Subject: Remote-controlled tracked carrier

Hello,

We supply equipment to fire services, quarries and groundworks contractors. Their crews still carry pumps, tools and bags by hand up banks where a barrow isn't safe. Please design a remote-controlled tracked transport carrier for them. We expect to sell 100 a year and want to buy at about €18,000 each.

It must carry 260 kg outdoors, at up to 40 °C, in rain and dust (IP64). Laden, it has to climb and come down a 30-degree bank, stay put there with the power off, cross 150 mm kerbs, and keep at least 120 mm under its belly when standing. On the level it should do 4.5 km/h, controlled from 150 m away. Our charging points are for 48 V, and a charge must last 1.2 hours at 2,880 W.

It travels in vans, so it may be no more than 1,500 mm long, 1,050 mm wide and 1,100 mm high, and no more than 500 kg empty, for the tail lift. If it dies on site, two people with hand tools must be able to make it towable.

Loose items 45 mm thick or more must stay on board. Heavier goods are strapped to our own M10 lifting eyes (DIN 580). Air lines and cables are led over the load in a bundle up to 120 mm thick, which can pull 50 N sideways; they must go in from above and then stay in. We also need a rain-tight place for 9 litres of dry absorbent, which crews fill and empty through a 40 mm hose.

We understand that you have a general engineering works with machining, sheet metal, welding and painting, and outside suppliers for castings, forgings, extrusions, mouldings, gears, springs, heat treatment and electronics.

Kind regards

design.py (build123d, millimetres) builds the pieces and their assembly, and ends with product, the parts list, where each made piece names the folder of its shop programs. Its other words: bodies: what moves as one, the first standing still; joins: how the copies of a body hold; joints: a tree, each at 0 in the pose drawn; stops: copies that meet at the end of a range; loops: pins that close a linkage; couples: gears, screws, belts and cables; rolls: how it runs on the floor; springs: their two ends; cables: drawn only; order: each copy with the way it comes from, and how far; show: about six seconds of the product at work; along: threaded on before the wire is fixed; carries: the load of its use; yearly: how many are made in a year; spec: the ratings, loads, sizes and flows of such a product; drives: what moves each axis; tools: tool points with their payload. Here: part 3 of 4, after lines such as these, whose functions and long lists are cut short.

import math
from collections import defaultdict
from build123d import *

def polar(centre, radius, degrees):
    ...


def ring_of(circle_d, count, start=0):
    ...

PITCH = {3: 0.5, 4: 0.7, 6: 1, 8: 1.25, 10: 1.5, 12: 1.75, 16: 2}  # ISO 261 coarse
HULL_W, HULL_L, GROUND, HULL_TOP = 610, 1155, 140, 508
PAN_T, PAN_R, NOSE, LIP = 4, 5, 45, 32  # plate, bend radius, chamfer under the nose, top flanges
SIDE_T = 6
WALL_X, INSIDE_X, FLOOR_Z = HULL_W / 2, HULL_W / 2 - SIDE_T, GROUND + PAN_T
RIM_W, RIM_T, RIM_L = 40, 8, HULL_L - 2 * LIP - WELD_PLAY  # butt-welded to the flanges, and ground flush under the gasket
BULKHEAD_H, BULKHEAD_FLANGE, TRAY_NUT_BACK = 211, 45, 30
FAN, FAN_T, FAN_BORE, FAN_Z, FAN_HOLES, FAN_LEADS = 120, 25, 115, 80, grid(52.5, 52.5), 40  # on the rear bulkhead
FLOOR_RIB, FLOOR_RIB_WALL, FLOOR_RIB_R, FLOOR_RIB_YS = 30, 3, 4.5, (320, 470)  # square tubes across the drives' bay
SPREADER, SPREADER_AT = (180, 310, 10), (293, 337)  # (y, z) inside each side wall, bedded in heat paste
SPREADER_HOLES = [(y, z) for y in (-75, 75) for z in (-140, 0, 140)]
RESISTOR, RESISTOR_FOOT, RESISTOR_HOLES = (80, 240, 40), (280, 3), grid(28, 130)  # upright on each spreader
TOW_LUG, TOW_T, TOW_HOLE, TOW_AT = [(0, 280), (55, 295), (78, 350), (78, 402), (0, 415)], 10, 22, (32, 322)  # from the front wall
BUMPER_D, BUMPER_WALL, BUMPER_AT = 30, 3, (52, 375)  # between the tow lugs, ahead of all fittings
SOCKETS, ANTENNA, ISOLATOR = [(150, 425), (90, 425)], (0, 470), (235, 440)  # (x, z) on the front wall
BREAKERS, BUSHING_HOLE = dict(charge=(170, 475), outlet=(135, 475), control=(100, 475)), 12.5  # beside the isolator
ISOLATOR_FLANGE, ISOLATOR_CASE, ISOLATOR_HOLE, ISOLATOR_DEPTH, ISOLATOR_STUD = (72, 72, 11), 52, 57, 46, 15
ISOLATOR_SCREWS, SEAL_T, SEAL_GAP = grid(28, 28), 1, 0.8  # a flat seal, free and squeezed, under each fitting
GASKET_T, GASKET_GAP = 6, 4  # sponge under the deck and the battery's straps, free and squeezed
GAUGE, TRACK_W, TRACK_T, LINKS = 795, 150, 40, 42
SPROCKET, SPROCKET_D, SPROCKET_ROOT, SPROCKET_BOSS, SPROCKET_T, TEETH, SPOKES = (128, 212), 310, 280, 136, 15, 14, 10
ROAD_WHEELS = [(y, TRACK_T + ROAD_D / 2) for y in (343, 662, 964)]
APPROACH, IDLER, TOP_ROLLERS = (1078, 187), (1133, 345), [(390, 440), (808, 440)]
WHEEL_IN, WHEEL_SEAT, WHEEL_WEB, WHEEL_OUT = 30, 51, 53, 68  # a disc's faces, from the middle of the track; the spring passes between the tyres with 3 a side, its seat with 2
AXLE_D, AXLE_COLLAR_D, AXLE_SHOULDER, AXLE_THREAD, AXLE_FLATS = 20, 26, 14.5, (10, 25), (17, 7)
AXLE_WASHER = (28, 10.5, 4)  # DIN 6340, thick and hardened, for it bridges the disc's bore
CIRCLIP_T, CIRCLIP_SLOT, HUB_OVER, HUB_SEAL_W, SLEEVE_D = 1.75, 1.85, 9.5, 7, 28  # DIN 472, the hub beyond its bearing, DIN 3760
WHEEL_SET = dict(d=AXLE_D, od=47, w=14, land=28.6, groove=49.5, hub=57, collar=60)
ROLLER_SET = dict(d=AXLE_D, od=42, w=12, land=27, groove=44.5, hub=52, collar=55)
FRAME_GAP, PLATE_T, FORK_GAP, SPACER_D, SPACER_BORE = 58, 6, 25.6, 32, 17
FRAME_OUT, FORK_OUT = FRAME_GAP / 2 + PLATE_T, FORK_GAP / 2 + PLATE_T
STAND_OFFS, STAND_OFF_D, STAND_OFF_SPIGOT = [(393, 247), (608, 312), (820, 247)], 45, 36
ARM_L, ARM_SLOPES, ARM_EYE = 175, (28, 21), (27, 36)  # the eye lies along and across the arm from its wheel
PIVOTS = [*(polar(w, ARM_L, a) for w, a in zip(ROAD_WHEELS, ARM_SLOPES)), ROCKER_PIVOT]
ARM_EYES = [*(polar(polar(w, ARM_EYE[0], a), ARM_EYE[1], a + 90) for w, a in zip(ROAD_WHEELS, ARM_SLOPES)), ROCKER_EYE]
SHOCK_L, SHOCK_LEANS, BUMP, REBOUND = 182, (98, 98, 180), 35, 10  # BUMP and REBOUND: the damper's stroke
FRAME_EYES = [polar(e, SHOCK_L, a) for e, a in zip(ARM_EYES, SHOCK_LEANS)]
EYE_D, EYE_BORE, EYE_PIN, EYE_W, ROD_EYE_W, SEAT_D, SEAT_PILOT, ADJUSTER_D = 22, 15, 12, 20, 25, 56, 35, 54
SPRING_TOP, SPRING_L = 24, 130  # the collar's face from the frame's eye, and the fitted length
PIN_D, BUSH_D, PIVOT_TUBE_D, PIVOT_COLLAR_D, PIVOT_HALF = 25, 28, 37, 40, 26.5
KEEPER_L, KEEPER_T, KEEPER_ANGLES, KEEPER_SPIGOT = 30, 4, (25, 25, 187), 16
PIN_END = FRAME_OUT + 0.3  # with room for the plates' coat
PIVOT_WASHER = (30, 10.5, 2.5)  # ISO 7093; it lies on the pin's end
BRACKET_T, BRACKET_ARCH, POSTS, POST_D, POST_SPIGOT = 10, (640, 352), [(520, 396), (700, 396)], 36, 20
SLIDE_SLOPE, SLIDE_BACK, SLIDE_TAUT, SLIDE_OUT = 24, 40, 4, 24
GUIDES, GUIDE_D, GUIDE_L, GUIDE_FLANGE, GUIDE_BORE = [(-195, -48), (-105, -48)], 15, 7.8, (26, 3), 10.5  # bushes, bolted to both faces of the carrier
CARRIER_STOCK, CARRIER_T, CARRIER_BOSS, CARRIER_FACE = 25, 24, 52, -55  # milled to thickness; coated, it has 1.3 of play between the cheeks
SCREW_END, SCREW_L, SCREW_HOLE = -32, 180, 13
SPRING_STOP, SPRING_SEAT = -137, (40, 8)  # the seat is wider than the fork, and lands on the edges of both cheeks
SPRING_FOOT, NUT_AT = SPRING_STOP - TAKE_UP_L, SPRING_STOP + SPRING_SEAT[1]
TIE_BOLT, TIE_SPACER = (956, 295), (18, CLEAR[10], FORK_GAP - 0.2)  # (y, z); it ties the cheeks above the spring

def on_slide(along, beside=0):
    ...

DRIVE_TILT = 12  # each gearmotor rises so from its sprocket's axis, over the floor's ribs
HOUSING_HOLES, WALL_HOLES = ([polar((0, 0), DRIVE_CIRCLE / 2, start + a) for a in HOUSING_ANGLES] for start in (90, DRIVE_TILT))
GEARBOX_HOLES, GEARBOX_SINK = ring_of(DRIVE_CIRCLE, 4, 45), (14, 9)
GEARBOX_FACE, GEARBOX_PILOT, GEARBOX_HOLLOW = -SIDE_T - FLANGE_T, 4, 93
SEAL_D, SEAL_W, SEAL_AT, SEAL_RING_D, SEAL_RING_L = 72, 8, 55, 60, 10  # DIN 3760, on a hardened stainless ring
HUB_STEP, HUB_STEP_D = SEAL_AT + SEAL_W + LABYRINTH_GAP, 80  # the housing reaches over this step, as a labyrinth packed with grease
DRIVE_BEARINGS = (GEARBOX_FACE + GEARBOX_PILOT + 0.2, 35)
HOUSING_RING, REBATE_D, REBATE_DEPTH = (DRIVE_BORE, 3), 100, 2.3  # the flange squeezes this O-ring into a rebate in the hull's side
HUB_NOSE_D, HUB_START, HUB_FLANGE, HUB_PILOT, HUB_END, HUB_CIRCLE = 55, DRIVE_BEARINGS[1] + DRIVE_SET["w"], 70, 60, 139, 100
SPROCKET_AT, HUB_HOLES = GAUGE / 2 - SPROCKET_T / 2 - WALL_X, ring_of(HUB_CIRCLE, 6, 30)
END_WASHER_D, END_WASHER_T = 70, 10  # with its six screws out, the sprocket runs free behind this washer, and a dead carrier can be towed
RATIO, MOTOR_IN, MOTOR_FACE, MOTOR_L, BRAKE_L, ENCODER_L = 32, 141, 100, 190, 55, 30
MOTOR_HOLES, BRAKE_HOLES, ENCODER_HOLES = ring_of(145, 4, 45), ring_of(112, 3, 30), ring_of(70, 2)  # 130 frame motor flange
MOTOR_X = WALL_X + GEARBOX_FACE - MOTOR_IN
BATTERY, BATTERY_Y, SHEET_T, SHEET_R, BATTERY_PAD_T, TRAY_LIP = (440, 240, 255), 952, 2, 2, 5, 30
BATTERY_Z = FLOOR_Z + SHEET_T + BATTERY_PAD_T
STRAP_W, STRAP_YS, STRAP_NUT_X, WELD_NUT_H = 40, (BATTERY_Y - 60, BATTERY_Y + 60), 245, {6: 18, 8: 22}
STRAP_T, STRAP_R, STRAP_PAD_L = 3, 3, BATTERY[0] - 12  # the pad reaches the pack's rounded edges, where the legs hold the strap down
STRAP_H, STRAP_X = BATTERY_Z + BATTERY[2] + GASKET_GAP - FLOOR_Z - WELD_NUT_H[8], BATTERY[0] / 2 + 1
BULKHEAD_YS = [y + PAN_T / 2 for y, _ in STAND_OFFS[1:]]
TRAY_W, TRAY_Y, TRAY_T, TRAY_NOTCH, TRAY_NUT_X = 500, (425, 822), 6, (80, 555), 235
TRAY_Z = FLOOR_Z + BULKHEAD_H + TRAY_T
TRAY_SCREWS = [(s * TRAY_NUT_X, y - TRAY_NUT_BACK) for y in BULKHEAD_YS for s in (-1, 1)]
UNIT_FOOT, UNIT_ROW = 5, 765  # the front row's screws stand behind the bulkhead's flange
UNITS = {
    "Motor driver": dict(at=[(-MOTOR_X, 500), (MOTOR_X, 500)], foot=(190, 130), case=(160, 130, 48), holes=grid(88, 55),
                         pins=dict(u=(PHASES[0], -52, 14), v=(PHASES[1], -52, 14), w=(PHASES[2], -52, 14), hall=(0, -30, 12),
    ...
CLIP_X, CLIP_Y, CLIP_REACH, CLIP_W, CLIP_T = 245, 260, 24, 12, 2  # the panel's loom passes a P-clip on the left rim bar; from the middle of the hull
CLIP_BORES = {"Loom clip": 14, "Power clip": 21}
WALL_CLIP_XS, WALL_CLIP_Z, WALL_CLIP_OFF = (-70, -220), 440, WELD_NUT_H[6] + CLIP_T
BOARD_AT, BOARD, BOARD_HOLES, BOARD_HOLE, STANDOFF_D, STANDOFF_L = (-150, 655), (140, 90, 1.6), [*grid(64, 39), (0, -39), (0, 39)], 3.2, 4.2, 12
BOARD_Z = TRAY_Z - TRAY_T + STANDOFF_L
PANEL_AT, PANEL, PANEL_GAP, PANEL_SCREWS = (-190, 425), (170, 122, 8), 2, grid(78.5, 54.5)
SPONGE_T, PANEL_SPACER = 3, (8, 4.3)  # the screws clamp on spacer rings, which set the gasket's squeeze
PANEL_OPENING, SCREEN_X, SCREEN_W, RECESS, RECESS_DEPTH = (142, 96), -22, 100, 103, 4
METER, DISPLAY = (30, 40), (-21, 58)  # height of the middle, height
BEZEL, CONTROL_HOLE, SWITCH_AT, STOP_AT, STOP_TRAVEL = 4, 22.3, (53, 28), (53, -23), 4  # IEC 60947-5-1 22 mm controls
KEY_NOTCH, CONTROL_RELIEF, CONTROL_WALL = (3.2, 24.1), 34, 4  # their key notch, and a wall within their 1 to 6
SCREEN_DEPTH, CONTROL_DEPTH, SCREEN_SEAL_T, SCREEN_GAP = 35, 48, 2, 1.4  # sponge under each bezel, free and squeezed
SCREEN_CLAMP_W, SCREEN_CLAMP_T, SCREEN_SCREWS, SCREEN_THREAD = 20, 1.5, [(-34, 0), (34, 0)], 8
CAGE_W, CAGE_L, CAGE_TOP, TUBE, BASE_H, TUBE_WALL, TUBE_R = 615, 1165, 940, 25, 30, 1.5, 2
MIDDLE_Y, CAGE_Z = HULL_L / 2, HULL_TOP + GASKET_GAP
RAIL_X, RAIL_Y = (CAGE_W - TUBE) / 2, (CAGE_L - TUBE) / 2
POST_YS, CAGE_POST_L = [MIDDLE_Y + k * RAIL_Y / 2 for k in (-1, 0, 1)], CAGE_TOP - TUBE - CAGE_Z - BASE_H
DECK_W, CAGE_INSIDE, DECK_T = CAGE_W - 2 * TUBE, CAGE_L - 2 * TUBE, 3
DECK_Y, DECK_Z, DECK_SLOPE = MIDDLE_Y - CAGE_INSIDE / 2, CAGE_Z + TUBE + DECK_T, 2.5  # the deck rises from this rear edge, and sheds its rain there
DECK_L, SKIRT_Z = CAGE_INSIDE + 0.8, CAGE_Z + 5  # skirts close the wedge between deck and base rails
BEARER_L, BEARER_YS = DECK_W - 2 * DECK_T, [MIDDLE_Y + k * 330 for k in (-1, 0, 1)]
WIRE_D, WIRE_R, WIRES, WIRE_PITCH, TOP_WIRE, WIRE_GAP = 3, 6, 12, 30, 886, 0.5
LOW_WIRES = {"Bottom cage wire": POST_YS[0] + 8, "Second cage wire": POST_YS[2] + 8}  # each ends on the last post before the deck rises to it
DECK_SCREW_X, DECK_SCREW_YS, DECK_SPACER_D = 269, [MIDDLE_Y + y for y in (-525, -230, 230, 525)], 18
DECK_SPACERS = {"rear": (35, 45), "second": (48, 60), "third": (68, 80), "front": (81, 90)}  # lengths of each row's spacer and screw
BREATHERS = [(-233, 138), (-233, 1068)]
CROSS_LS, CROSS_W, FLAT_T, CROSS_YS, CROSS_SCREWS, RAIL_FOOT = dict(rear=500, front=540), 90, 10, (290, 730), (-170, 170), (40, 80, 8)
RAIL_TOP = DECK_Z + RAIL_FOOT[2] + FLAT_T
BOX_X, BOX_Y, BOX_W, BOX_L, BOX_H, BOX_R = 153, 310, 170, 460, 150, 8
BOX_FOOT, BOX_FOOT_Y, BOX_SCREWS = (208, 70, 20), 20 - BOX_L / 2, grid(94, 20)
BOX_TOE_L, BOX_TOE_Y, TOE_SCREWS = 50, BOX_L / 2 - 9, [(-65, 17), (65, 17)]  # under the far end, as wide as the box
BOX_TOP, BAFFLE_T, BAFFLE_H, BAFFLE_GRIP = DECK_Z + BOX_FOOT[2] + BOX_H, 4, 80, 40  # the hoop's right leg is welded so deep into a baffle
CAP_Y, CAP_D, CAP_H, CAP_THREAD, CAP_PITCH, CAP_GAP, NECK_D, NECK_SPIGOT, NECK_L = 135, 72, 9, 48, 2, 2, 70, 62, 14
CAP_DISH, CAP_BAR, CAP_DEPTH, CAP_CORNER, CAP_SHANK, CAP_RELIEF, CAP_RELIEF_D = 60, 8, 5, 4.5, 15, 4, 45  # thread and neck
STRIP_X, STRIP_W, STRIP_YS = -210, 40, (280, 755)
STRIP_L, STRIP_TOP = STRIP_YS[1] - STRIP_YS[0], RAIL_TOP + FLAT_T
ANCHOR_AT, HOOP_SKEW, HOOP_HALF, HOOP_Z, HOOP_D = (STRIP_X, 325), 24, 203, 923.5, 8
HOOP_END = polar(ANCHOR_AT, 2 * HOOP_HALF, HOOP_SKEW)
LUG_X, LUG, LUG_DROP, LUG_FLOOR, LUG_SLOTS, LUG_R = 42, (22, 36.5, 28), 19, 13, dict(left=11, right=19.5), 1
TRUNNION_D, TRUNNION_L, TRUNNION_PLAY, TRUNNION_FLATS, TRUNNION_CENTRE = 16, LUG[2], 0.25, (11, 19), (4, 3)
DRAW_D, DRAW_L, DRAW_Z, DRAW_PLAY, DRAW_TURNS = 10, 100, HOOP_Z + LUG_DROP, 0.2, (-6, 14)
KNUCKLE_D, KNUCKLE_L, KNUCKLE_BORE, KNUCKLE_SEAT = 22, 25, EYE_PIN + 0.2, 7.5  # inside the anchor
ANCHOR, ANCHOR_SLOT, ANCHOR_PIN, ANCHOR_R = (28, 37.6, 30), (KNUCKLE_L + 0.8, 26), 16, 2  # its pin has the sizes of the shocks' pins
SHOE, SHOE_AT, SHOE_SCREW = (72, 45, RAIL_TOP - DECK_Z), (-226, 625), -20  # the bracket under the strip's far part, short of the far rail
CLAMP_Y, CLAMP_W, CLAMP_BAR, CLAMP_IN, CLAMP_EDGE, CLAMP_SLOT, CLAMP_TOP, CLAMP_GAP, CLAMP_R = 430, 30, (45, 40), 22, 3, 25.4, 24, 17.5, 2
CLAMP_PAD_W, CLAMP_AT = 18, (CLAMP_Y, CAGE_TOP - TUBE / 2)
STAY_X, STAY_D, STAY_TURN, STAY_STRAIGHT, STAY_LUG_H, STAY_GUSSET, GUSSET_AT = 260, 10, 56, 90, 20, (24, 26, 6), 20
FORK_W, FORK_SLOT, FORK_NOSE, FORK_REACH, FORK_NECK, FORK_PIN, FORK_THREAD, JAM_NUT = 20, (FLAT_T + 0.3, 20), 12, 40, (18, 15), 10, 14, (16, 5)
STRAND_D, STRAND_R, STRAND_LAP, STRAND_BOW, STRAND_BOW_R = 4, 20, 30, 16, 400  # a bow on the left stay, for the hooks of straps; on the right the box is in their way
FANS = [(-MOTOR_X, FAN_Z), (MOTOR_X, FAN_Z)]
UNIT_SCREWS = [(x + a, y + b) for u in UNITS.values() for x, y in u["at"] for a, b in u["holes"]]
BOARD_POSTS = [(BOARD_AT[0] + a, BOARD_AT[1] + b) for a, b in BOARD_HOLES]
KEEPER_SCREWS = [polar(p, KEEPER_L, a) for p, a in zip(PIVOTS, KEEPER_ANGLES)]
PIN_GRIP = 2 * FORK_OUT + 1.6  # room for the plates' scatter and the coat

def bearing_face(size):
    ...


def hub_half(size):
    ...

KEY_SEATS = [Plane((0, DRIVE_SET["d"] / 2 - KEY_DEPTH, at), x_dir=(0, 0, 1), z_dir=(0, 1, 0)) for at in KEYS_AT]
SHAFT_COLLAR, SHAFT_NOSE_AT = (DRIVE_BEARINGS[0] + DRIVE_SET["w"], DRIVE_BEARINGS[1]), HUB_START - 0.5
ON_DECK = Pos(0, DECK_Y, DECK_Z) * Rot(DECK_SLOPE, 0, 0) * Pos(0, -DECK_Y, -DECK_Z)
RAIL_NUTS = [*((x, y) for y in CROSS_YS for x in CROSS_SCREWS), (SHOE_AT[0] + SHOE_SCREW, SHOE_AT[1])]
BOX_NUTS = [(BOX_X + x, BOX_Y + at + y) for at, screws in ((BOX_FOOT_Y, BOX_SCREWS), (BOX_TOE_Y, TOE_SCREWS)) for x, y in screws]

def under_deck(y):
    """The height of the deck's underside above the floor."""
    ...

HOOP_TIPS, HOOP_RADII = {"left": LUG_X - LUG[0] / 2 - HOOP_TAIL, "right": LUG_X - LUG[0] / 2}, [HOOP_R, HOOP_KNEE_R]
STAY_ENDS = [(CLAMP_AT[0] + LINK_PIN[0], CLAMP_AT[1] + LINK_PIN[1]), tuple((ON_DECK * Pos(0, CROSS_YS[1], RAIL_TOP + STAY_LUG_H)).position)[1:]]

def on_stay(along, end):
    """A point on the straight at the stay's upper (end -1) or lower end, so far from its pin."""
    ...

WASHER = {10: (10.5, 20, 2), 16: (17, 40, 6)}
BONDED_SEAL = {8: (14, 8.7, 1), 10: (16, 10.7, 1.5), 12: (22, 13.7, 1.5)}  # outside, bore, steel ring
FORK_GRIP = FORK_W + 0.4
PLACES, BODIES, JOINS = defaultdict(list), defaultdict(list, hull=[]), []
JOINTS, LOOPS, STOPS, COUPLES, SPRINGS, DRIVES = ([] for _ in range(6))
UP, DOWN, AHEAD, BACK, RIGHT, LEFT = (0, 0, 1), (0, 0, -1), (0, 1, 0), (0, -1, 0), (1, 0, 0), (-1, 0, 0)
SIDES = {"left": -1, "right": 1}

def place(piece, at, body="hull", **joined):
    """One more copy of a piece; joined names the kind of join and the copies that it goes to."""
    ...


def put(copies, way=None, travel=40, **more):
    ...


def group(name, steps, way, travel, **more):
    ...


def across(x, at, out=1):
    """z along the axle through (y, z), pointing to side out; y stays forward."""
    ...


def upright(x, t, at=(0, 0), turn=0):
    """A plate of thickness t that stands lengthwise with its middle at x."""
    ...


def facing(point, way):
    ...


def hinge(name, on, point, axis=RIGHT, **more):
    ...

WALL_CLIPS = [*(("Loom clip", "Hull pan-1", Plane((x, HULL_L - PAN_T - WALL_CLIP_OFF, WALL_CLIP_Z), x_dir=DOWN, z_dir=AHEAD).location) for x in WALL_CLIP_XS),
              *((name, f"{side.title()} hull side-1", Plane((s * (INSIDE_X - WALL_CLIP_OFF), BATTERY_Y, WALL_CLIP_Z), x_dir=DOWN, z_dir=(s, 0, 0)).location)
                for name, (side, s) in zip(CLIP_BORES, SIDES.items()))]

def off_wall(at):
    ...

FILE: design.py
def hull_steps():
    pan = place("Hull pan", Pos())
    steps, sides = [put(pan)], []
    for name, s in SIDES.items():
        side = place(f"{name.title()} hull side", upright(s * (WALL_X - SIDE_T / 2), SIDE_T), weld=pan)
        posts = [place("Stand-off", across(s * WALL_X, at, s), weld=side) for at in STAND_OFFS]
        steps += group(f"{name} wall", [put(side), put(posts, (s, 0, 0))], (s, 0, 0), 40)
        sides.append(side)
    bumper = place("Bumper", across(-INSIDE_X, (HULL_L + BUMPER_AT[0], BUMPER_AT[1])))
    lugs = [put(place("Tow lug", upright(s * (INSIDE_X - TOW_T / 2), TOW_T, (HULL_L, 0)), weld=[pan, bumper]), (s, 0, 0), 20) for s in (-1, 1)]
    steps += group("bumper", [put(bumper), *lugs], AHEAD, 20)
    steps.append(put([place("Tail lug", upright(s * (INSIDE_X - TOW_T / 2), TOW_T), weld=pan) for s in (-1, 1)], BACK, 20))
    steps.append(put([place("Floor rib", Pos(0, y, FLOOR_Z + FLOOR_RIB / 2), weld=[pan, *sides]) for y in FLOOR_RIB_YS], UP, 400))
    steps += [put(place("Weld nut M6", at * Pos(CLIP_REACH, 0, CLIP_T) * Rot(180, 0, 0), weld=wall), path=off_wall(at)) for _, wall, at in WALL_CLIPS]
    for name, y in zip(("Bulkhead", "Battery bulkhead"), BULKHEAD_YS):
        bulkhead = place(name, Pos(0, y, FLOOR_Z), weld=[pan, *sides])
        nuts = [place("Clinch nut", facing((s * TRAY_NUT_X, y - TRAY_NUT_BACK, TRAY_Z - TRAY_T - PAN_T), DOWN), press=bulkhead) for s in (-1, 1)]
        steps += group(bulkhead.lower(), [put(bulkhead), put(nuts, DOWN, 10)], UP, 400)
    for side, s in zip(sides, (-1, 1)):
        rib = place("Side rib", Plane((s * INSIDE_X, STAND_OFFS[0][0] - s * SIDE_T / 2, FLOOR_Z), x_dir=(-s, 0, 0), z_dir=(0, s, 0)).location, weld=[side, pan])
        rim = place("Rim bar", Pos(s * (INSIDE_X - RIM_W / 2), MIDDLE_Y, HULL_TOP - RIM_T / 2) * Rot(0, 0, 90 - 90 * s), weld=[side, rib, pan])
        nuts = [place("Weld nut M8", Pos(s * STRAP_NUT_X, y, FLOOR_Z + WELD_NUT_H[8]), weld=pan) for y in STRAP_YS]
        steps += [put(rib, UP, 400), put(nuts, UP, 400), put(rim, UP, 20)]
    return steps + [put(place("Battery tray", Pos(0, BATTERY_Y, FLOOR_Z), weld=pan), UP, 400)]


def on_drive(s, w, x=0, y=0):
    return across(s * WALL_X, SPROCKET, s) * Pos(x, y, w)


def on_motor(s, z=0, x=0, y=0):
    """From the motor's flange: z toward the gearbox, x to the right."""
    return Pos(s * MOTOR_X, *SPROCKET) * Rot(DRIVE_TILT, 0, 0) * facing((0, MOTOR_FACE, 0), BACK) * Pos(x, y, z)


def on_spreader(s, z=0, x=0, y=0):
    """From the side wall, in the spreader's middle: z inward, y up."""
    return Plane((s * INSIDE_X, *SPREADER_AT), x_dir=(0, -s, 0), z_dir=(-s, 0, 0)).location * Pos(x, y, z)


def resistor_steps(s):
    t, way_out = SPREADER[2], [[-s * 80, 0, 0], [0, 0, 340]]
    return [put(place("Heat spreader", on_spreader(s)), path=way_out),
            put([place("Tray screw, thread lock", on_spreader(s, t, *p)) for p in SPREADER_HOLES], path=way_out),
            put(place("Dump resistor", on_spreader(s, t)), path=way_out),
            put([place("Resistor screw, thread lock", on_spreader(s, t + RESISTOR_FOOT[1], *p)) for p in RESISTOR_HOLES], path=way_out)]


def drive_steps(side, s):
    """Housing, shaft and gearmotor are built on the bench, and go into the hull as one."""
    out, inward, shaft_body, rotor_body = (s, 0, 0), (-s, 0, 0), f"{side} sprocket", f"{side} rotor"
    at, tilted = lambda w: on_drive(s, w), lambda w, x=0, y=0: on_drive(s, w) * Rot(0, 0, s * DRIVE_TILT) * Pos(x, y)
    housing, shaft = place("Bearing housing", tilted(0)), place("Drive shaft", at(0), shaft_body)
    rings = [[place("Drive bearing inner ring", at(w), shaft_body, press=shaft), place("Drive bearing outer ring", at(w))] for w in DRIVE_BEARINGS]
    keys = [place("Drive key", at(0) * seat.location, shaft_body, press=shaft) for seat in KEY_SEATS]
    spindle = [put(shaft), put(rings[0], inward, 120), put(place("Bearing spacer", at(SHAFT_COLLAR[0] + 0.1)), out, 145), put(rings[1], out, 110), put(keys, AHEAD, 15)]
    unit = [put(housing), *group(f"{side} shaft", spindle, inward, 170), put(place("Shaft seal", at(SEAL_AT), press=housing), out, 90)]

    face, brake_at, encoder_at = (on_motor(s, z) for z in (0, -MOTOR_L, -MOTOR_L - BRAKE_L))
    back, tail = lambda z, p: on_motor(s, z, *p) * Rot(180, 0, 0), (0, *polar((0, 0), 1, DRIVE_TILT))
    motor, rotor = place("Motor", face), place("Motor rotor", face, rotor_body)
    gearbox = [place("Gearbox", tilted(GEARBOX_FACE)), place("Gearbox output", at(GEARBOX_FACE), shaft_body), place("Gearbox input", face, rotor_body)]
    brake = [place("Brake", brake_at), place("Brake disc", brake_at, rotor_body)]
    encoder = [place("Encoder", encoder_at), place("Encoder hub", encoder_at, rotor_body)]
    unit += [put(gearbox, inward, 100), put([place("Gearbox screw, thread lock", tilted(-SIDE_T - GEARBOX_SINK[1], *p)) for p in GEARBOX_HOLES], out, 35),
             put([motor, rotor], tail, 60), put([place("Flange screw, thread lock", back(-12, p)) for p in MOTOR_HOLES], tail, 30),
             put(brake, tail, 90), put([place("Brake screw, thread lock", back(-MOTOR_L - BRAKE_L, p)) for p in BRAKE_HOLES], tail, 70),
             put(encoder, tail, 35), put([place("Screw M3, thread lock", back(-MOTOR_L - BRAKE_L - 2, p)) for p in ENCODER_HOLES], tail, 35),
             put(place("Housing O-ring", at(REBATE_DEPTH / 2 - SIDE_T)), out, 150)]
    steps = group(f"{side} drive", unit, None, 0, path=[[-s * 146, 0, 0], [0, 0, 180], [-s * 42, 0, 0], [0, 0, 220]])
    hub_copy = place("Sprocket hub", at(0) * Rot(0, 0, 90), shaft_body)
    ring = place("Seal ring", at(HUB_STEP - SEAL_RING_L), shaft_body, press=hub_copy)
    steps += [put([place("Bonded seal M10", tilted(0, *p)) for p in HOUSING_HOLES], out, 10),
              put([place("Housing screw, thread lock", tilted(BONDED_SEAL[10][2], *p)) for p in HOUSING_HOLES], out, 30),
              *group(f"{side} sprocket hub", [put(hub_copy), put(ring, inward, 20)], out, 90)]
    hinge(shaft_body, "hull", (s * GAUGE / 2, *SPROCKET), LEFT)
    hinge(rotor_body, "hull", face.position, [s * v for v in tail])
    COUPLES.append({"follows": rotor_body, "drive": shaft_body, "ratio": RATIO, "between": [gearbox[2], gearbox[1]], "unit": True})
    # The motor's 9.55 N m at 71 A, and 13.4 N m at the driver's limit of 100 A, through 32:1 at 93%; the speed is limited to 5.4 km/h.
    # Laden, 672 kg on 30 degrees asks 297 N m to climb, the whole peak on the outer track to steer there, and 260 N m to hold.
    # The brake gives 288. Nose down on 30 degrees, a stop would only just leave the tail on the ground, with the load centred.
    # So the tilt sensor holds the speed to 0.4 m/s from 15 degrees nose down, and allows no more than 25; there a stop is safe with the load
    # 140 off the deck's middle. Steeper slopes are climbed forward and descended backward, with the tail on the sprockets' track.
    DRIVES.append({"joint": shaft_body, "by": [motor, rotor], "rated": 284, "peak": 398, "speed": 545, "brake": True})
    return steps


WHEELS = {"rear road wheel": (ROAD_WHEELS[0], "Road wheel"), "middle road wheel": (ROAD_WHEELS[1], "Road wheel"),
          "front road wheel": (ROAD_WHEELS[2], "Road wheel"), "approach roller": (APPROACH, "Roller"), "idler": (IDLER, "Idler"),
          "rear top roller": (TOP_ROLLERS[0], "Roller"), "front top roller": (TOP_ROLLERS[1], "Roller")}


def disc_steps(side, name, way):
    """The disc on one end of an axle, and the copy that runs on the track; way is 1 for the outer end."""
    (at, piece), s, body = WHEELS[name], SIDES[side], f"{side} {name}"
    end, comes = across(s * GAUGE / 2, at, s * way), (s * way, 0, 0)
    half = tread = place(piece, end, body)
    steps = [put(half, comes, 55)]
    if piece == "Road wheel":
        tread = place("Tyre", end, body, glue=half)
        steps = group(half.lower(), [put(half), put(tread, comes, 45)], comes, 55)
    return tread, steps + [put(place("Wheel washer", end * Pos(0, 0, WHEEL_SEAT), body), comes, 30),
                           put(place("Wheel bolt, thread lock", end * Pos(0, 0, WHEEL_SEAT + AXLE_WASHER[2]), body), comes, 50)]


def wheel_steps(side, name, on, hub_copy):
    """Axle, bearings, seals and inner disc of one double wheel, into its hub; the outer disc follows the track."""
    (at, piece), s, body = WHEELS[name], SIDES[side], f"{side} {name}"
    size, kind = (ROLLER_SET, "Roller") if piece == "Roller" else (WHEEL_SET, "Wheel")
    x, face, way_in = s * GAUGE / 2, bearing_face(size), lambda way: (s * way, 0, 0)
    along = lambda z, way: across(x, at, s * way) * Pos(0, 0, z)
    shaft = place("Wheel axle", along(0, 1), body)
    bearings = [put([place(f"{kind} bearing inner ring", along(AXLE_SHOULDER, way), body, press=shaft),
                     place(f"{kind} bearing outer ring", along(AXLE_SHOULDER, way), on)], way_in(way), 45) for way in (-1, 1)]
    clips = [put(place(f"{kind} circlip", along(face + CIRCLIP_SLOT - CIRCLIP_T, way), on, snap=hub_copy), way_in(way), 30) for way in (-1, 1)]
    steps = [clips[0], *group(f"{body} axle", [put(shaft), *bearings], way_in(1), 100), clips[1]]
    for way in (-1, 1):
        steps += [put(place(f"{kind} seal", along(hub_half(size) - HUB_SEAL_W, way), on, press=hub_copy), way_in(way), 30),
                  put(place("Seal sleeve", along(face, way), body), way_in(way), 30)]
    tread, inner_disc = disc_steps(side, name, -1)
    hinge(body, on, (x, *at), LEFT)
    number = 1 + (s > 0)
    COUPLES.append({"follows": body, "drive": f"{side} sprocket", "between": [tread, f"Sprocket-{number}"], "belt": f"Track-{number}"})
    return steps + inner_disc


def swing(k, length):
    """The angle at arm k's pivot between the eyes of its shock, at that length."""
    a, b = math.dist(PIVOTS[k], ARM_EYES[k]), math.dist(PIVOTS[k], FRAME_EYES[k])
    return math.degrees(math.acos((a * a + b * b - length ** 2) / (2 * a * b)))


def shock_steps(side, k, arm):
    x, s = SIDES[side] * GAUGE / 2, SIDES[side]
    top, low, way = (x, *FRAME_EYES[k]), (x, *ARM_EYES[k]), (0, *polar((0, 0), -1, SHOCK_LEANS[k]))
    body, rod_body, at, upward = f"{arm} damper", f"{arm} damper rod", facing(top, way), tuple(-v for v in way)
    damper, rod = place("Damper body", at, body), place("Damper rod", at, rod_body)
    spring = place("Shock spring" if k == 1 else "Stiff shock spring", at * Pos(0, 0, SPRING_TOP), rod_body)
    unit = [put([damper, rod]), put(spring, upward, 170), put(place("Spring collar", at, body), upward, 40),
            *(put(place("Shock spacer", across(x + e * EYE_W / 2, FRAME_EYES[k], e), body, press=damper), (e, 0, 0), 15) for e in (-1, 1))]
    steps = group(f"{arm} shock", unit, upward, 40)
    pin = place("Shock pin", across(x + s * FORK_OUT, ARM_EYES[k], s), arm)
    clip_at = across(x + s * (FORK_OUT - PIN_GRIP), ARM_EYES[k], -s) * Rot(0, 0, 45 - 45 * s)
    steps += [put(pin, (s, 0, 0), 50), put(place("E-clip", clip_at, arm, snap=pin), None)]
    steps[-1].update({"from": list(PLACES["E-clip"][-1].x_axis.direction * -1), "travel": 15})
    ends = [round(swing(k, SHOCK_L) - swing(k, SHOCK_L + d), 2) for d in (REBOUND, -BUMP)]
    hinge(arm, "hull", (x, *PIVOTS[k]), RIGHT if k == 2 else LEFT, range=ends, holds_by="load")
    hinge(body, "hull", top)
    JOINTS.append({"name": rod_body, "type": "slide", "on": body, "moves": rod_body, "at": list(low), "axis": list(way), "range": [-BUMP, REBOUND]})
    LOOPS.append({"between": [rod_body, arm], "at": list(low), "axis": list(RIGHT)})
    STOPS.extend({"joint": arm, "at": end, "between": [rod, damper]} for end in ends)
    SPRINGS.append({"copy": spring, "from": [body, list((at * Pos(0, 0, SPRING_TOP)).position)], "to": [rod_body, list((at * Pos(0, 0, SPRING_TOP + SPRING_L)).position)]})
    return steps


SLIDE_WAY = (0, *polar((0, 0), 1, SLIDE_SLOPE))


def on_screw(s, along):
    return facing((s * GAUGE / 2, *on_slide(along)), SLIDE_WAY)


def tensioner_steps(side, rocker):
    """The screw is fast in the carrier. Its nut bears on the spring's seat, and the seat on the rocker until the track slackens."""
    s, seat_body, slide, nut_body = SIDES[side], f"{side} take-up", f"{side} idler slide", f"{side} tension screw"
    x, out, inward, backward = s * GAUGE / 2, (s, 0, 0), (-s, 0, 0), tuple(-v for v in SLIDE_WAY)
    aside = lambda u, at, way=s: across(x + s * u, at, way)
    carrier = place("Idler carrier", upright(x, 0, IDLER, SLIDE_SLOPE), slide)
    hub_copy = place("Wheel hub", across(x, IDLER, s), slide, weld=carrier)
    screw, seat = place("Tension screw, thread lock", on_screw(s, SCREW_END), slide), place("Spring seat", on_screw(s, SPRING_STOP), seat_body)
    nut = place("Tension nut", on_screw(s, NUT_AT), nut_body)
    spring, guides = place("Take-up spring", on_screw(s, SPRING_FOOT), rocker), [on_slide(*at) for at in GUIDES]
    tied, flanged = FORK_OUT + WASHER[10][2], CARRIER_T / 2 + GUIDE_L + GUIDE_FLANGE[1]
    rod = [put(carrier), put(hub_copy, out, 60), *group(f"{side} tension rod", [put(screw), put(nut, SLIDE_WAY, 110)], backward, 30), put(seat, backward, 130)]
    steps = [put(place("Tie spacer", aside(-TIE_SPACER[2] / 2, TIE_BOLT), rocker), SLIDE_WAY, 70),
             put(place("Washer M10", aside(FORK_OUT, TIE_BOLT), rocker), out, 10), put(place("Tie bolt", aside(tied, TIE_BOLT), rocker), out, 60),
             put(place("Washer M10", aside(-FORK_OUT, TIE_BOLT, -s), rocker), inward, 20), put(place("Lock nut M10", aside(-tied, TIE_BOLT, -s), rocker), inward, 20),
             put(spring, SLIDE_WAY, 170), *group(f"{side} idler carrier", rod, SLIDE_WAY, 170),
             *(put([place("Guide bush", aside(e * CARRIER_T / 2, at, e * s), slide) for at in guides], (e * s, 0, 0), 15) for e in (-1, 1)),
             put([place("Tie bolt", aside(flanged, at), slide) for at in guides], out, 65),
             put([place("Lock nut M10", aside(-flanged, at, -s), slide) for at in guides], inward, 20)]
    along = {"type": "slide", "at": [x, *on_slide(SPRING_STOP)], "axis": list(SLIDE_WAY)}
    JOINTS.append({"name": seat_body, "on": rocker, "moves": seat_body, **along, "range": [0, SLIDE_OUT], "holds_by": "load",
                   "after": {nut_body: -360 * SLIDE_OUT / PITCH[12]}})  # the spring moves only once the track is slack
    JOINTS.append({"name": slide, "on": seat_body, "moves": slide, **along, "range": [-SLIDE_BACK, SLIDE_TAUT]})
    hinge(nut_body, seat_body, (x, *on_slide(NUT_AT)), backward, range=[360 * v / PITCH[12] for v in (-SLIDE_BACK, SLIDE_TAUT)])
    COUPLES.append({"follows": slide, "drive": nut_body, "ratio": PITCH[12] / 360, "between": [screw, nut]})
    STOPS.append({"joint": seat_body, "at": 0, "between": [seat, f"Rocker plate-{2 + s}"]})
    SPRINGS.append({"copy": spring, "from": [rocker, [x, *on_slide(SPRING_FOOT)]], "to": [seat_body, [x, *on_slide(SPRING_STOP)]]})
    return steps + wheel_steps(side, "idler", slide, hub_copy)


def arm_steps(side, k):
    """A swing arm or the front rocker, welded, bushed, and fitted with its shock and wheels."""
    s, name = SIDES[side], ("rear", "middle", "front")[k]
    x, arm, out, inward = s * GAUGE / 2, f"{side} {name} arm", (s, 0, 0), (-s, 0, 0)
    pivot, hub_copy = place("Pivot tube", across(x, PIVOTS[k]), arm), place("Wheel hub", across(x, ROAD_WHEELS[k], s), arm)
    between = [pivot, hub_copy]
    if k == 2:
        between += [place("Roller hub", across(x, APPROACH, s), arm), place("Tension block", on_screw(s, SPRING_FOOT), arm)]
    piece, lie = ("Rocker plate", ()) if k == 2 else ("Arm plate", (ROAD_WHEELS[k], ARM_SLOPES[k]))
    cheeks = [place(piece, upright(x + s * e * (FORK_GAP + PLATE_T) / 2, PLATE_T, *lie), arm, weld=between) for e in (-1, 1)]
    steps = [put(cheeks[0]), put(between, out, 30), put(cheeks[1], out, 30)]
    if k == 2:
        steps += tensioner_steps(side, arm)
    steps += [put(place("Pivot bush", across(x + e * PIVOT_HALF, PIVOTS[k], e), arm, press=pivot), (e, 0, 0), 25) for e in (-1, 1)]
    steps += shock_steps(side, k, arm) + wheel_steps(side, f"{name} road wheel", arm, hub_copy)
    if k == 2:
        steps += wheel_steps(side, "approach roller", arm, between[2])
    return {"group": arm, "steps": steps}


def running_gear_steps(side, s):
    x, out, inward = s * GAUGE / 2, (s, 0, 0), (-s, 0, 0)
    plates = [place("Side plate", upright(x + s * e * (FRAME_GAP + PLATE_T) / 2, PLATE_T)) for e in (-1, 1)]
    frame = [put(plates[0]), put([place("Frame spacer", across(x - s * FRAME_GAP / 2, at, s)) for at in STAND_OFFS], out, 15)]
    for k in range(3):
        arm = arm_steps(side, k)
        frame += [arm, put("@" + arm["group"], out, 110)]
    frame.append(put(plates[1], out, 40))
    for pivot, turn, screw in zip(PIVOTS, KEEPER_ANGLES, KEEPER_SCREWS):
        pin = place("Pivot pin", across(x, pivot, s))
        keeper = place("Pin keeper", upright(x + s * (FRAME_OUT + KEEPER_T / 2), KEEPER_T, pivot, turn), weld=pin)
        frame += group(pin.lower(), [put(pin), put(keeper, out, 10)], out, 80)
        frame.append(put(place("Keeper screw, thread lock", across(x + s * (FRAME_OUT + KEEPER_T), screw, s)), out, 15))
    frame += [put(place("Pivot washer", across(x - s * PIN_END, PIVOTS[0], -s)), inward, 10),
              put(place("Pivot bolt, thread lock", across(x - s * (PIN_END + PIVOT_WASHER[2]), PIVOTS[0], -s)), inward, 30),
              put([place("Shock screw", across(x + s * FRAME_OUT, at, s)) for at in FRAME_EYES], out, 90),
              put([place("Washer M10", across(x - s * FRAME_OUT, at, -s)) for at in FRAME_EYES], inward, 20),
              put([place("Lock nut M10", across(x - s * (FRAME_OUT + WASHER[10][2]), at, -s)) for at in FRAME_EYES], inward, 20)]
    steps = group(f"{side} suspension frame", frame, out, 60)
    steps += [put([place("Washer M16", across(x + s * FRAME_OUT, at, s)) for at in STAND_OFFS], out, 10),
              put([place("Frame bolt, thread lock", across(x + s * (FRAME_OUT + WASHER[16][2]), at, s)) for at in STAND_OFFS], out, 115)]

    bracket = place("Roller bracket", upright(x, BRACKET_T))
    hubs = [place("Roller hub", across(x, at, s), weld=bracket) for at in TOP_ROLLERS]
    top = [put(bracket), put(hubs, out, 50), put([place("Bracket post", across(s * WALL_X, at, s), weld=bracket) for at in POSTS], inward, 15)]
    for name, hub_copy in zip(("rear", "front"), hubs):
        top += wheel_steps(side, f"{name} top roller", "hull", hub_copy)
    steps += group(f"{side} roller bracket", top, UP, 160)
    steps += [put([place("Bonded seal M12", across(s * INSIDE_X, at, -s)) for at in POSTS], path=[[-s * 80, 0, 0], [0, 0, 150]]),
              put([place("Bolt M12, thread lock", across(s * (INSIDE_X - BONDED_SEAL[12][2]), at, -s)) for at in POSTS], path=[[-s * 80, 0, 0], [0, 0, 150]])]

    # The endless track is laid round the loose sprocket, and both slide on while the outer discs are off and the idler is drawn back.
    track = place("Track", upright(x, 0))
    shaft_body = f"{side} sprocket"
    steps += group(f"{side} track", [put(place("Sprocket", on_drive(s, SPROCKET_AT), shaft_body)), put(track, in_place="wound")], out, 140)
    steps += [put([place("Sprocket screw, thread lock", on_drive(s, SPROCKET_AT + SPROCKET_T, *p), shaft_body) for p in ring_of(HUB_CIRCLE, 6)], out, 35),
              put(place("End washer", on_drive(s, HUB_END), shaft_body), out, 10),
              put(place("Bolt M12, thread lock", on_drive(s, HUB_END + END_WASHER_T), shaft_body), out, 35)]
    return steps + [step for name in WHEELS for step in disc_steps(side, name, 1)[1]]


PANEL_FACE = facing((PANEL_AT[0], -PANEL_GAP - PANEL[2], PANEL_AT[1]), BACK)


FAN_FACES = [facing((x, BULKHEAD_YS[0], FLOOR_Z + z), AHEAD) for x, z in FANS]
SCREENS = {name: PANEL_FACE * Pos(SCREEN_X, z, SCREEN_GAP - RECESS_DEPTH) for name, (z, _) in (("Battery meter", METER), ("Display", DISPLAY))}


def electrics_steps():
    steps = [put([place("Fan", at) for at in FAN_FACES], UP, 360),
             put([place("Fan screw, thread lock", at * Pos(*p, FAN_T)) for at in FAN_FACES for p in FAN_HOLES], AHEAD, 35)]
    for name, _, at in WALL_CLIPS:
        steps += [put(place(name, at), path=off_wall(at)), put(place("Keeper screw, thread lock", at * Pos(CLIP_REACH, 0) * Rot(180, 0, 0)), path=off_wall(at))]
    tray = place("Electronics tray", Pos(0, 0, TRAY_Z - TRAY_T))
    wired = [put(tray), put([place("Board standoff", Pos(*p, TRAY_Z - TRAY_T), press=tray) for p in BOARD_POSTS], DOWN, 15),
             put([place(name, Pos(*p, TRAY_Z)) for name, u in UNITS.items() for p in u["at"]], UP, 20),
             put([place("Unit screw, thread lock", Pos(*p, TRAY_Z + UNIT_FOOT)) for p in UNIT_SCREWS], UP, 70),
             put(place("Control board", Pos(*BOARD_AT, BOARD_Z)), UP, 20),
             put([place("Screw M3, thread lock", Pos(*p, BOARD_Z + BOARD[2])) for p in BOARD_POSTS], UP, 20)]
    steps += group("electronics", wired, UP, 170) + [put([place("Tray screw, thread lock", Pos(*p, TRAY_Z)) for p in TRAY_SCREWS], UP, 20)]

    panel = place("Panel", PANEL_FACE)
    holes, sealed = [PANEL_FACE * Pos(*p) for p in (SWITCH_AT, STOP_AT)], Pos(0, 0, SEAL_GAP)
    seals = [*(place(f"{name} seal", at * Pos(0, 0, -SCREEN_GAP)) for name, at in SCREENS.items()), *(place("Control seal", at) for at in holes)]
    switch, stop = (at * sealed for at in holes)
    on_clamps = [at * Pos(*p, -SCREEN_DEPTH - SCREEN_CLAMP_T) * Rot(180, 0, 0) for at in SCREENS.values() for p in SCREEN_SCREWS]
    controls = [put(panel), put(seals, BACK, 10),
                put([place("Power switch", switch), place("Switch knob", switch, "power switch")], BACK, 55),
                put([place("Stop button", stop), place("Stop button head", stop, "stop button")], BACK, 55),
                put([place("Nut M22", at * Pos(0, 0, -CONTROL_WALL) * Rot(180, 0, 0)) for at in holes], AHEAD, 50),
                put([place(name, at) for name, at in SCREENS.items()], BACK, 55), put([place("Screen clamp", at) for at in SCREENS.values()], AHEAD, 45),
                put([place("Screen screw, nylon patch", at) for at in on_clamps], AHEAD, 15)]
    hinge("power switch", "hull", switch.position, AHEAD, range=[0, 90])
    JOINTS.append({"name": "stop button", "type": "slide", "on": "hull", "moves": "stop button", "at": list(stop.position), "axis": list(AHEAD), "range": [0, STOP_TRAVEL]})
    wall = PANEL_FACE * Pos(0, 0, -PANEL[2] - PANEL_GAP)
    steps += [put(place("Panel gasket", wall), BACK, 10), put([place("Panel spacer", wall * Pos(*p)) for p in PANEL_SCREWS], BACK, 10),
              *group("control panel", controls, BACK, 60),
              put([place("Panel screw, thread lock", PANEL_FACE * Pos(*p)) for p in PANEL_SCREWS], BACK, 20)]

    front = lambda p, y=HULL_L, way=AHEAD: facing((p[0], y, p[1]), way)
    isolator, way_out = front(ISOLATOR) * sealed, [[0, -70, 0], [0, 0, 150]]
    hinge("isolator", "hull", isolator.position, BACK, range=[0, 90])
    steps += [put([*(place("Seal 22", front(p)) for p in SOCKETS), *(place("Seal 12", front(p)) for p in (ANTENNA, *BREAKERS.values())),
                   place("Isolator seal", front(ISOLATOR))], AHEAD, 10),
              put([place("Charge breaker" if name == "charge" else "Breaker", front(p, HULL_L - PAN_T)) for name, p in BREAKERS.items()], path=way_out),
              put([place("Breaker boot", front(p) * sealed) for p in BREAKERS.values()], AHEAD, 25),
              put([place("Charge socket", front(SOCKETS[0]) * sealed), place("Outlet socket", front(SOCKETS[1]) * sealed),
                   place("Antenna", front(ANTENNA) * sealed * Rot(0, 0, 180))], AHEAD, 35),
              put([place("Isolator", isolator), place("Isolator knob", isolator, "isolator")], AHEAD, 55),
              put([place("Panel screw, thread lock", isolator * Pos(*p, ISOLATOR_FLANGE[2])) for p in ISOLATOR_SCREWS], AHEAD, 20),
              put([*(place("Nut M22", front(p, HULL_L - PAN_T, BACK)) for p in SOCKETS), place("Antenna nut", front(ANTENNA, HULL_L - PAN_T, BACK))], path=way_out),
              put(place("Battery pad", Pos(0, BATTERY_Y, FLOOR_Z + SHEET_T), glue="Battery tray-1"), UP, 380), put(place("Battery", Pos(0, BATTERY_Y, BATTERY_Z)), UP, 380)]
    for y in STRAP_YS:
        at = Pos(0, y, FLOOR_Z + WELD_NUT_H[8]) * Rot(0, 0, 90)
        strap = place("Battery strap", at)
        steps += group(strap.lower(), [put(strap), put(place("Strap pad", at * Pos(0, 0, STRAP_H), glue=strap), DOWN, 10)], UP, 360)
        steps.append(put([place("Strap screw, thread lock", at * Pos(0, s * STRAP_NUT_X, STRAP_T)) for s in (-1, 1)], UP, 30))
    clip = Pos(-CLIP_X, MIDDLE_Y - CLIP_Y, HULL_TOP) * Rot(0, 0, 180)
    return steps + [put(place("Loom clip", clip), UP, 30), put(place("Keeper screw, thread lock", clip * Pos(CLIP_REACH, 0, CLIP_T)), UP, 15)]


DECK_UP = (0, *polar((0, 0), 1, 90 + DECK_SLOPE))
DECK_DOWN = tuple(-v for v in DECK_UP)
ON_HOOP = ON_DECK * Pos(*ANCHOR_AT) * Rot(0, 0, HOOP_SKEW) * Pos(HOOP_HALF, 0, 0)
HOOP_RIGHT, HOOP_AHEAD = (tuple(axis.direction) for axis in (ON_HOOP.x_axis, ON_HOOP.y_axis))
HOOP_LEFT, HOOP_BACK = (tuple(-v for v in way) for way in (HOOP_RIGHT, HOOP_AHEAD))


def on_deck(x, y, z):
    return ON_DECK * Pos(x, y, z)

def cage_steps():
    side_rail = lambda s, z: Plane((s * RAIL_X, MIDDLE_Y, z), x_dir=AHEAD, z_dir=(0, 0, s)).location
    end_rail = lambda s, z: Pos(0, MIDDLE_Y + s * RAIL_Y, z) * Rot(0, 0, 90 + 90 * s)
    base_z, top_z, under, front = CAGE_Z + BASE_H / 2, CAGE_TOP - TUBE / 2, DECK_Z - DECK_T, DECK_Y + CAGE_INSIDE
    sides = [place("Base side rail", side_rail(s, base_z)) for s in (-1, 1)]
    ends = [place("Base end rail", end_rail(s, base_z), weld=sides) for s in (-1, 1)]
    skirts = [place("Side skirt", upright(s * (DECK_W - DECK_T) / 2, DECK_T), weld=rail) for s, rail in zip((-1, 1), sides)]
    skirts.append(place("Front skirt", facing((0, front, (SKIRT_Z + under_deck(front - DECK_T)) / 2), BACK), weld=[ends[1], *skirts]))
    bearers = [place("Deck bearer", on_deck(0, y, under - TUBE / 2), weld=skirts[:2]) for y in BEARER_YS]
    deck = place("Deck", on_deck(0, 0, under), weld=[*skirts, ends[0], *bearers])
    nuts = [*(place("Weld nut M8", on_deck(*p, under), weld=deck) for p in RAIL_NUTS), *(place("Weld nut M6", on_deck(*p, under), weld=deck) for p in BOX_NUTS)]
    rows = [(row.title(), s * DECK_SCREW_X, y, HULL_TOP + length) for (row, (length, _)), y in zip(DECK_SPACERS.items(), DECK_SCREW_YS) for s in (-1, 1)]
    spacers = [place(f"{row} deck spacer", Pos(x, y, HULL_TOP), weld=deck) for row, x, y, _ in rows]
    tops = [place("Top side rail", side_rail(s, top_z)) for s in (-1, 1)]
    top_ends = [place("Top end rail", end_rail(s, top_z), weld=tops) for s in (-1, 1)]
    post = lambda x, y, turn, *rails: place("Cage post", Pos(x, y, CAGE_Z + BASE_H + CAGE_POST_L / 2) * Rot(0, 0, turn) * Rot(0, -90, 0), weld=rails)
    corners = [post(s * RAIL_X, MIDDLE_Y + e * RAIL_Y, 90 + 90 * e, sides[s > 0], tops[s > 0]) for s in (-1, 1) for e in (-1, 1)]
    posts = [*(post(s * RAIL_X, y, 0, sides[s > 0], tops[s > 0]) for s in (-1, 1) for y in POST_YS),
             *(post(0, MIDDLE_Y + e * RAIL_Y, 90 + 90 * e, ends[e > 0], top_ends[e > 0]) for e in (-1, 1))]
    post_ys, names = [*POST_YS, *POST_YS, DECK_Y, front], [*LOW_WIRES, *["Cage wire"] * (WIRES - len(LOW_WIRES))]
    wires = [place(name, Pos(0, MIDDLE_Y, TOP_WIRE - k * WIRE_PITCH), weld=[p for p, y in zip(posts, post_ys) if y <= LOW_WIRES.get(name, front)])
             for name, k in zip(names, reversed(range(WIRES)))]
    welded = [put(deck), put(nuts, DECK_DOWN, 30), put(spacers, DOWN, 30), put(bearers, DECK_DOWN, 30), put(skirts[2], DOWN, 30), put(skirts[:2], DOWN, 80),
              put(sides, DOWN, 40), put(ends, DOWN, 40), put(corners + posts, UP, 60),
              *(put(wire, UP, 380) for wire in wires), put(tops, UP, 30), put(top_ends, UP, 30),
              put([place("Seal 16", on_deck(*p, DECK_Z)) for p in BREATHERS], DECK_UP, 10),
              put([place("Breather", on_deck(*p, DECK_Z + SEAL_GAP)) for p in BREATHERS], DECK_UP, 20),
              put([place("Breather nut", ON_DECK * facing((*p, under), DOWN)) for p in BREATHERS], DECK_DOWN, 20)]
    return [put(place("Deck gasket", Pos(0, MIDDLE_Y, HULL_TOP - (GASKET_T - GASKET_GAP) / 2), glue=["Hull pan-1", "Rim bar-1", "Rim bar-2"]), UP, 10), *group("cage", welded, UP, 40),
            put([place("Bonded seal M8", Pos(x, y, z)) for _, x, y, z in rows], UP, 10),
            put([place(f"{row} deck screw", Pos(x, y, z + BONDED_SEAL[8][2])) for row, x, y, z in rows], UP, 95)]


def pinned(name, at, grip, turn, body="hull"):
    """A headed pin that goes in along -z of its place, and its clip."""
    pin, clip_at = place(name, at, body), at * Pos(0, 0, -grip) * Rot(180, 0, turn)
    return [put(pin, at.z_axis.direction, grip + 10), put(place("E-clip", clip_at, body, snap=pin), clip_at.x_axis.direction * -1, 15)]


def rail_steps():
    rails = [place(name, on_deck(0, y, RAIL_TOP - FLAT_T)) for name, y in zip(("Rear cross rail", "Front cross rail"), CROSS_YS)]
    feet = [place("Rail foot", on_deck(x, y, DECK_Z), weld=rail) for rail, y in zip(rails, CROSS_YS) for x in CROSS_SCREWS]
    strip = place("Strip", on_deck(STRIP_X, sum(STRIP_YS) / 2, RAIL_TOP + FLAT_T / 2), weld=rails)
    shoe, anchor = place("Strip shoe", on_deck(*SHOE_AT, DECK_Z + SHOE[2] / 2), weld=strip), place("Hoop anchor", ON_HOOP * Pos(-HOOP_HALF, 0, STRIP_TOP), weld=strip)
    lugs = [place("Stay lug", ON_DECK * upright(s * STAY_X, FLAT_T, (CROSS_YS[1], RAIL_TOP)), weld=rails[1]) for s in (-1, 1)]
    gussets = [place("Stay gusset", ON_DECK * Plane((s * (STAY_X - FLAT_T / 2), CROSS_YS[1] + GUSSET_AT - s * STAY_GUSSET[2] / 2, RAIL_TOP), x_dir=(-s, 0, 0), z_dir=(0, s, 0)).location,
                     weld=[rails[1], lug]) for s, lug in zip((-1, 1), lugs)]
    welded = [put(rails), put(feet, DECK_DOWN), put(lugs, DECK_UP), put(gussets, DECK_UP), put(strip, DECK_UP), put(shoe, DECK_DOWN), put(anchor, DECK_UP)]
    return [*group("cargo rails", welded, DECK_UP, 420), put([place("Rail screw, thread lock", on_deck(*p, RAIL_TOP - 0.04)) for p in RAIL_NUTS], DECK_UP, 40)]


def stay_steps(side, s):
    """The stay is pinned to its lug; then its link is dropped into the upper fork, and screwed to the clamp."""
    (y0, z0), (y1, z1), x, inward = *STAY_ENDS, s * STAY_X, (-s, 0, 0)
    frame = upright(x, 0, ((y0 + y1) / 2, (z0 + z1) / 2), math.degrees(math.atan2(z1 - z0, y1 - y0)))
    stay = place("Stay", frame)
    parts = [put(stay)]
    if side == "left":
        parts.append(put(place("Stay strand", frame * Pos(0, 0, (STAY_D + STRAND_D) / 2), weld=stay), inward, 10))
    for end in (-1, 1):
        pin, neck = (Vector(*on_stay(along, end)) for along in (0, FORK_REACH))
        at = frame * Plane(pin, x_dir=(0, 0, 1), z_dir=neck - pin).location
        comes = at.z_axis.direction * -1
        parts += [put(place("Fork nut", at * Pos(0, 0, FORK_REACH)), comes, 25), put(place("Fork end", at), comes, 20)]
    clamp = place("Side clamp", Plane((s * RAIL_X, *CLAMP_AT), x_dir=(s, 0, 0), z_dir=(0, -s, 0)).location)
    pad = place("Clamp pad", Pos(s * RAIL_X, CLAMP_Y, CAGE_TOP), glue=clamp)
    fork_pin = lambda at, turn: pinned("Fork pin", across(x - s * FORK_W / 2, at, -s), FORK_GRIP, turn)
    return [*group(f"{side} stay", parts, UP, 400), *fork_pin(STAY_ENDS[1], 90 + 90 * s),
            *group(clamp.lower(), [put(clamp), put(pad, DOWN, 40)], UP, 40), put(place("Clamp link", upright(x, FLAT_T, CLAMP_AT)), UP, 80), *fork_pin(STAY_ENDS[0], 90),
            put(place("Clamp spacer", across(x + s * FLAT_T / 2, CLAMP_AT, s)), UP, 40),
            put(place("Clamp screw, thread lock", across(x - s * FLAT_T / 2, CLAMP_AT, -s)), inward, 65)]


def on_hoop(x, z, y=0):
    """In the hoop's plane, from its middle: x to the right, y up, z toward the rear."""
    return ON_HOOP * facing((x, y, z), BACK)


def hoop_half_steps(side, body):
    """One half of the hoop, and its lug."""
    s = SIDES[side]
    half = place(f"{side.title()} hoop half", on_hoop(0, HOOP_Z) * Rot(0, 90 - 90 * s, 0), body)
    lug = place(f"{side.title()} hoop lug", on_hoop(s * LUG_X, DRAW_Z), body, weld=half)
    return half, [put(half), put(lug, HOOP_LEFT if s > 0 else HOOP_RIGHT, 65)]


CAP_NAMES = ("rear box cap", "front box cap")


def box_steps():
    at = on_deck(BOX_X, BOX_Y, DECK_Z + BOX_FOOT[2])
    shell, caps = place("Box shell", at), [at * Pos(0, e * CAP_Y, BOX_H) for e in (-1, 1)]
    walls = [place("Box side", at * upright(e * (BOX_W - SHEET_T) / 2, SHEET_T), weld=shell) for e in (-1, 1)]
    half, band = hoop_half_steps("right", "hull")
    JOINS.append([half, shell, "weld"])
    baffle = place("Box baffle", at * facing((0, HOOP_END[1] - BOX_Y + BAFFLE_T / 2, BOX_H - SHEET_T), BACK), weld=[shell, half, *walls])
    bottom = place("Box bottom", at, weld=[shell, *walls])
    box = [put(shell), put([place("Box neck", cap, weld=shell) for cap in caps], DECK_DOWN, 20), *group("right hoop", band, DECK_UP, 50), put(baffle, DECK_DOWN, 170),
           put(walls, DECK_DOWN, 170), put(bottom, DECK_DOWN, 10),
           put([place(name, at * Pos(0, y, -BOX_FOOT[2]), weld=[shell, *walls]) for name, y in (("Box foot", BOX_FOOT_Y), ("Box toe", BOX_TOE_Y))], DECK_DOWN, 20)]
    for name, cap in zip(CAP_NAMES, caps):
        lid, gasket = place("Box cap", cap * Pos(0, 0, CAP_GAP), name), place("Cap gasket", cap * Pos(0, 0, CAP_GAP - SPONGE_T), name)
        box += group(f"{name} with gasket", [put(lid), put(gasket, DECK_DOWN, 20)], DECK_UP, 25)
    JOINTS.extend({"name": name, "type": "screw", "on": "hull", "moves": name, "at": list(cap.position), "axis": list(DECK_UP), "pitch": CAP_PITCH,
                   "range": [0, 360 * CAP_SHANK / CAP_PITCH], "comes_out": True} for name, cap in zip(CAP_NAMES, caps))
    return group("box", box, DECK_UP, 420) + [put([place("Box screw, thread lock", on_deck(*p, DECK_Z + BOX_FOOT[2])) for p in BOX_NUTS], DECK_UP, 40)]


def hoop_steps():
    """The bolt is made captive in the right lug; the left half is then screwed onto it, and pinned in its anchor. Pin, trunnions and thread are greased."""
    eye_at, nut_at, pin_z = on_hoop(LUG_X, DRAW_Z), on_hoop(-LUG_X, DRAW_Z), STRIP_TOP + ANCHOR_PIN
    on_bolt = lambda x, way: eye_at * Pos(x, 0, 0) * Rot(0, 90 * way, 0)
    half, band = hoop_half_steps("left", "hoop")
    band += [put(place("Hoop knuckle", on_hoop(-HOOP_HALF, pin_z, KNUCKLE_L / 2), "hoop", weld=half), DECK_DOWN, 20),
             put(place("Tail cap", on_hoop(-HOOP_TIPS["left"], HOOP_Z) * Rot(0, 90, 0), "hoop", press=half), HOOP_RIGHT, 40),
             put(place("Trunnion nut", nut_at, "trunnion nut"), HOOP_BACK, 35)]
    way_out = [[far * v for v in way] for far, way in ((35, HOOP_LEFT), (45, HOOP_BACK), (420, DECK_UP))]
    steps = [put(place("Trunnion eye", eye_at, "trunnion eye"), HOOP_BACK, 35), put(place("Draw bolt", on_bolt(TRUNNION_FLATS[0] / 2, 1), "draw bolt"), HOOP_RIGHT, 110),
             put(place("Draw bolt nut", on_bolt(-TRUNNION_FLATS[0] / 2 - DRAW_PLAY, -1), "draw bolt"), HOOP_LEFT, 95),
             *group("left hoop", band, None, 0, path=way_out), *pinned("Hoop pin", on_hoop(-HOOP_HALF, pin_z, -ANCHOR[1] / 2), PIN_GRIP, 90)]
    hinge("hoop", "hull", on_hoop(-HOOP_HALF, pin_z).position, HOOP_AHEAD)
    hinge("trunnion nut", "hoop", nut_at.position, HOOP_AHEAD)
    hinge("trunnion eye", "hull", eye_at.position, HOOP_AHEAD)
    JOINTS.append({"name": "draw bolt", "type": "screw", "on": "trunnion nut", "moves": "draw bolt", "at": list(nut_at.position), "axis": list(HOOP_LEFT),
                   "pitch": PITCH[DRAW_D], "range": [360 * turns for turns in DRAW_TURNS]})
    for s in (-1, 1):  # the bolt bears at both ends of the eye, and so turns it
        LOOPS.append({"between": ["draw bolt", "trunnion eye"], "at": list((eye_at * Pos(s * (TRUNNION_FLATS[0] / 2 - 1), 0, 0)).position), "axis": list(HOOP_LEFT)})
    return steps


ORDER = [*hull_steps(), *(step for s in SIDES.values() for step in resistor_steps(s)),
         *(step for side, s in SIDES.items() for step in drive_steps(side, s)),
         *(step for side, s in SIDES.items() for step in running_gear_steps(side, s)), *electrics_steps(), *cage_steps(), *rail_steps(),
         *(step for side, s in SIDES.items() for step in stay_steps(side, s)), *box_steps(), *hoop_steps()]


# ---------------------------------------------------------------- harness
def lead(d, colour, *corners):
    """A cable along straight runs, bent at each corner as widely as they allow."""
    points = [Vector(*c) for c in corners]
    runs = [b - a for a, b in zip(points, points[1:])]
    room = [run.length / (1 if k in (0, len(runs) - 1) else 2) for k, run in enumerate(runs)]
    through = [(points[0], runs[0])]
    for k, corner in enumerate(points[1:-1]):
        come, go, back = runs[k].normalized(), runs[k + 1].normalized(), min(5 * d, room[k], room[k + 1])
        sweep_angle = math.radians(come.get_angle(go))
        bulge = back * math.tan(sweep_angle / 4)
        through += [(corner - come * back, come), (corner + (go - come).normalized() * bulge, come + go), (corner + go * back, go)]
    through.append((points[-1], runs[-1]))
    kept = [t for k, t in enumerate(through) if k == 0 or (t[0] - through[k - 1][0]).length > 0.01]
    return {"d": d, "finish": f"{colour} rubber", "through": [["hull", [round(v, 2) for v in p], [round(v, 3) for v in w.normalized()]] for p, w in kept]}


def arch(d, colour, a, b, z, *via):
    """From one upright terminal to another, level at height z."""
    return lead(d, colour, a, *((*p[:2], z) for p in (a, *via, b)), b)


def loom(b, dx, dz, join):
    """From y = join, through the clip on the left rim bar at (dx, dz) from its middle, to a terminal behind the panel."""
    x, y, z = dx - CLIP_X, MIDDLE_Y - CLIP_Y, HULL_TOP - CLIP_BORES["Loom clip"] / 2 + dz
    return [(x, join, z), (x, y - 60, z), (b[0], b[1] + 60, b[2]), b]


def clipped(d, colour, a, *way):
    """From an upright terminal into the panel's loom."""
    corners = loom(*way)
    return lead(d, colour, a, (*a[:2], corners[0][2]), *corners)


def round_pack(a, lane, out, dz):
    """From a terminal behind the front wall, at y = lane to the left, and through the walls' clips to the battery's rear."""
    off = WALL_CLIP_OFF + CLIP_BORES["Loom clip"] / 2 + out
    x, y, z = off - INSIDE_X, HULL_L - PAN_T - off, WALL_CLIP_Z + dz
    return [a, (a[0], lane, a[2]), (min(a[0] - 25, 40), lane, a[2]), (WALL_CLIP_XS[0] + 20, y, z), (x, y, z), (x, STRAP_YS[0] - STRAP_W, z)]


def to_tray(d, colour, corners, b, z, turn, *via):
    """On from there: inward at y = turn, level at height z, and down into an upright terminal."""
    return lead(d, colour, *corners, (corners[-1][0], turn, z), *((*p[:2], z) for p in (*via, b)), b)


def to_isolator(a, stud, z, join):
    """From an upright terminal, level at height z, and from y = join under the right rim bar and through its wall's clip."""
    b = behind_front(ISOLATOR[0] + stud * ISOLATOR_STUD, ISOLATOR[1], ISOLATOR_DEPTH)
    x, level = INSIDE_X - WALL_CLIP_OFF - CLIP_BORES["Power clip"] / 2, WALL_CLIP_Z - stud * 5.2
    return lead(10, "red", a, (*a[:2], z), (x, join, z), (x, BATTERY_Y - 40, level), (x, b[1] - 54, level), (b[0], b[1] - 18, b[2] - stud * 2), b)


def jumper(d, colour, a, b):
    """Between two terminals behind one end wall."""
    y = max(a[1], b[1]) + 25 if a[1] < MIDDLE_Y else min(a[1], b[1]) - 25
    return lead(d, colour, a, (a[0], y, a[2]), (b[0], y, b[2]), b)
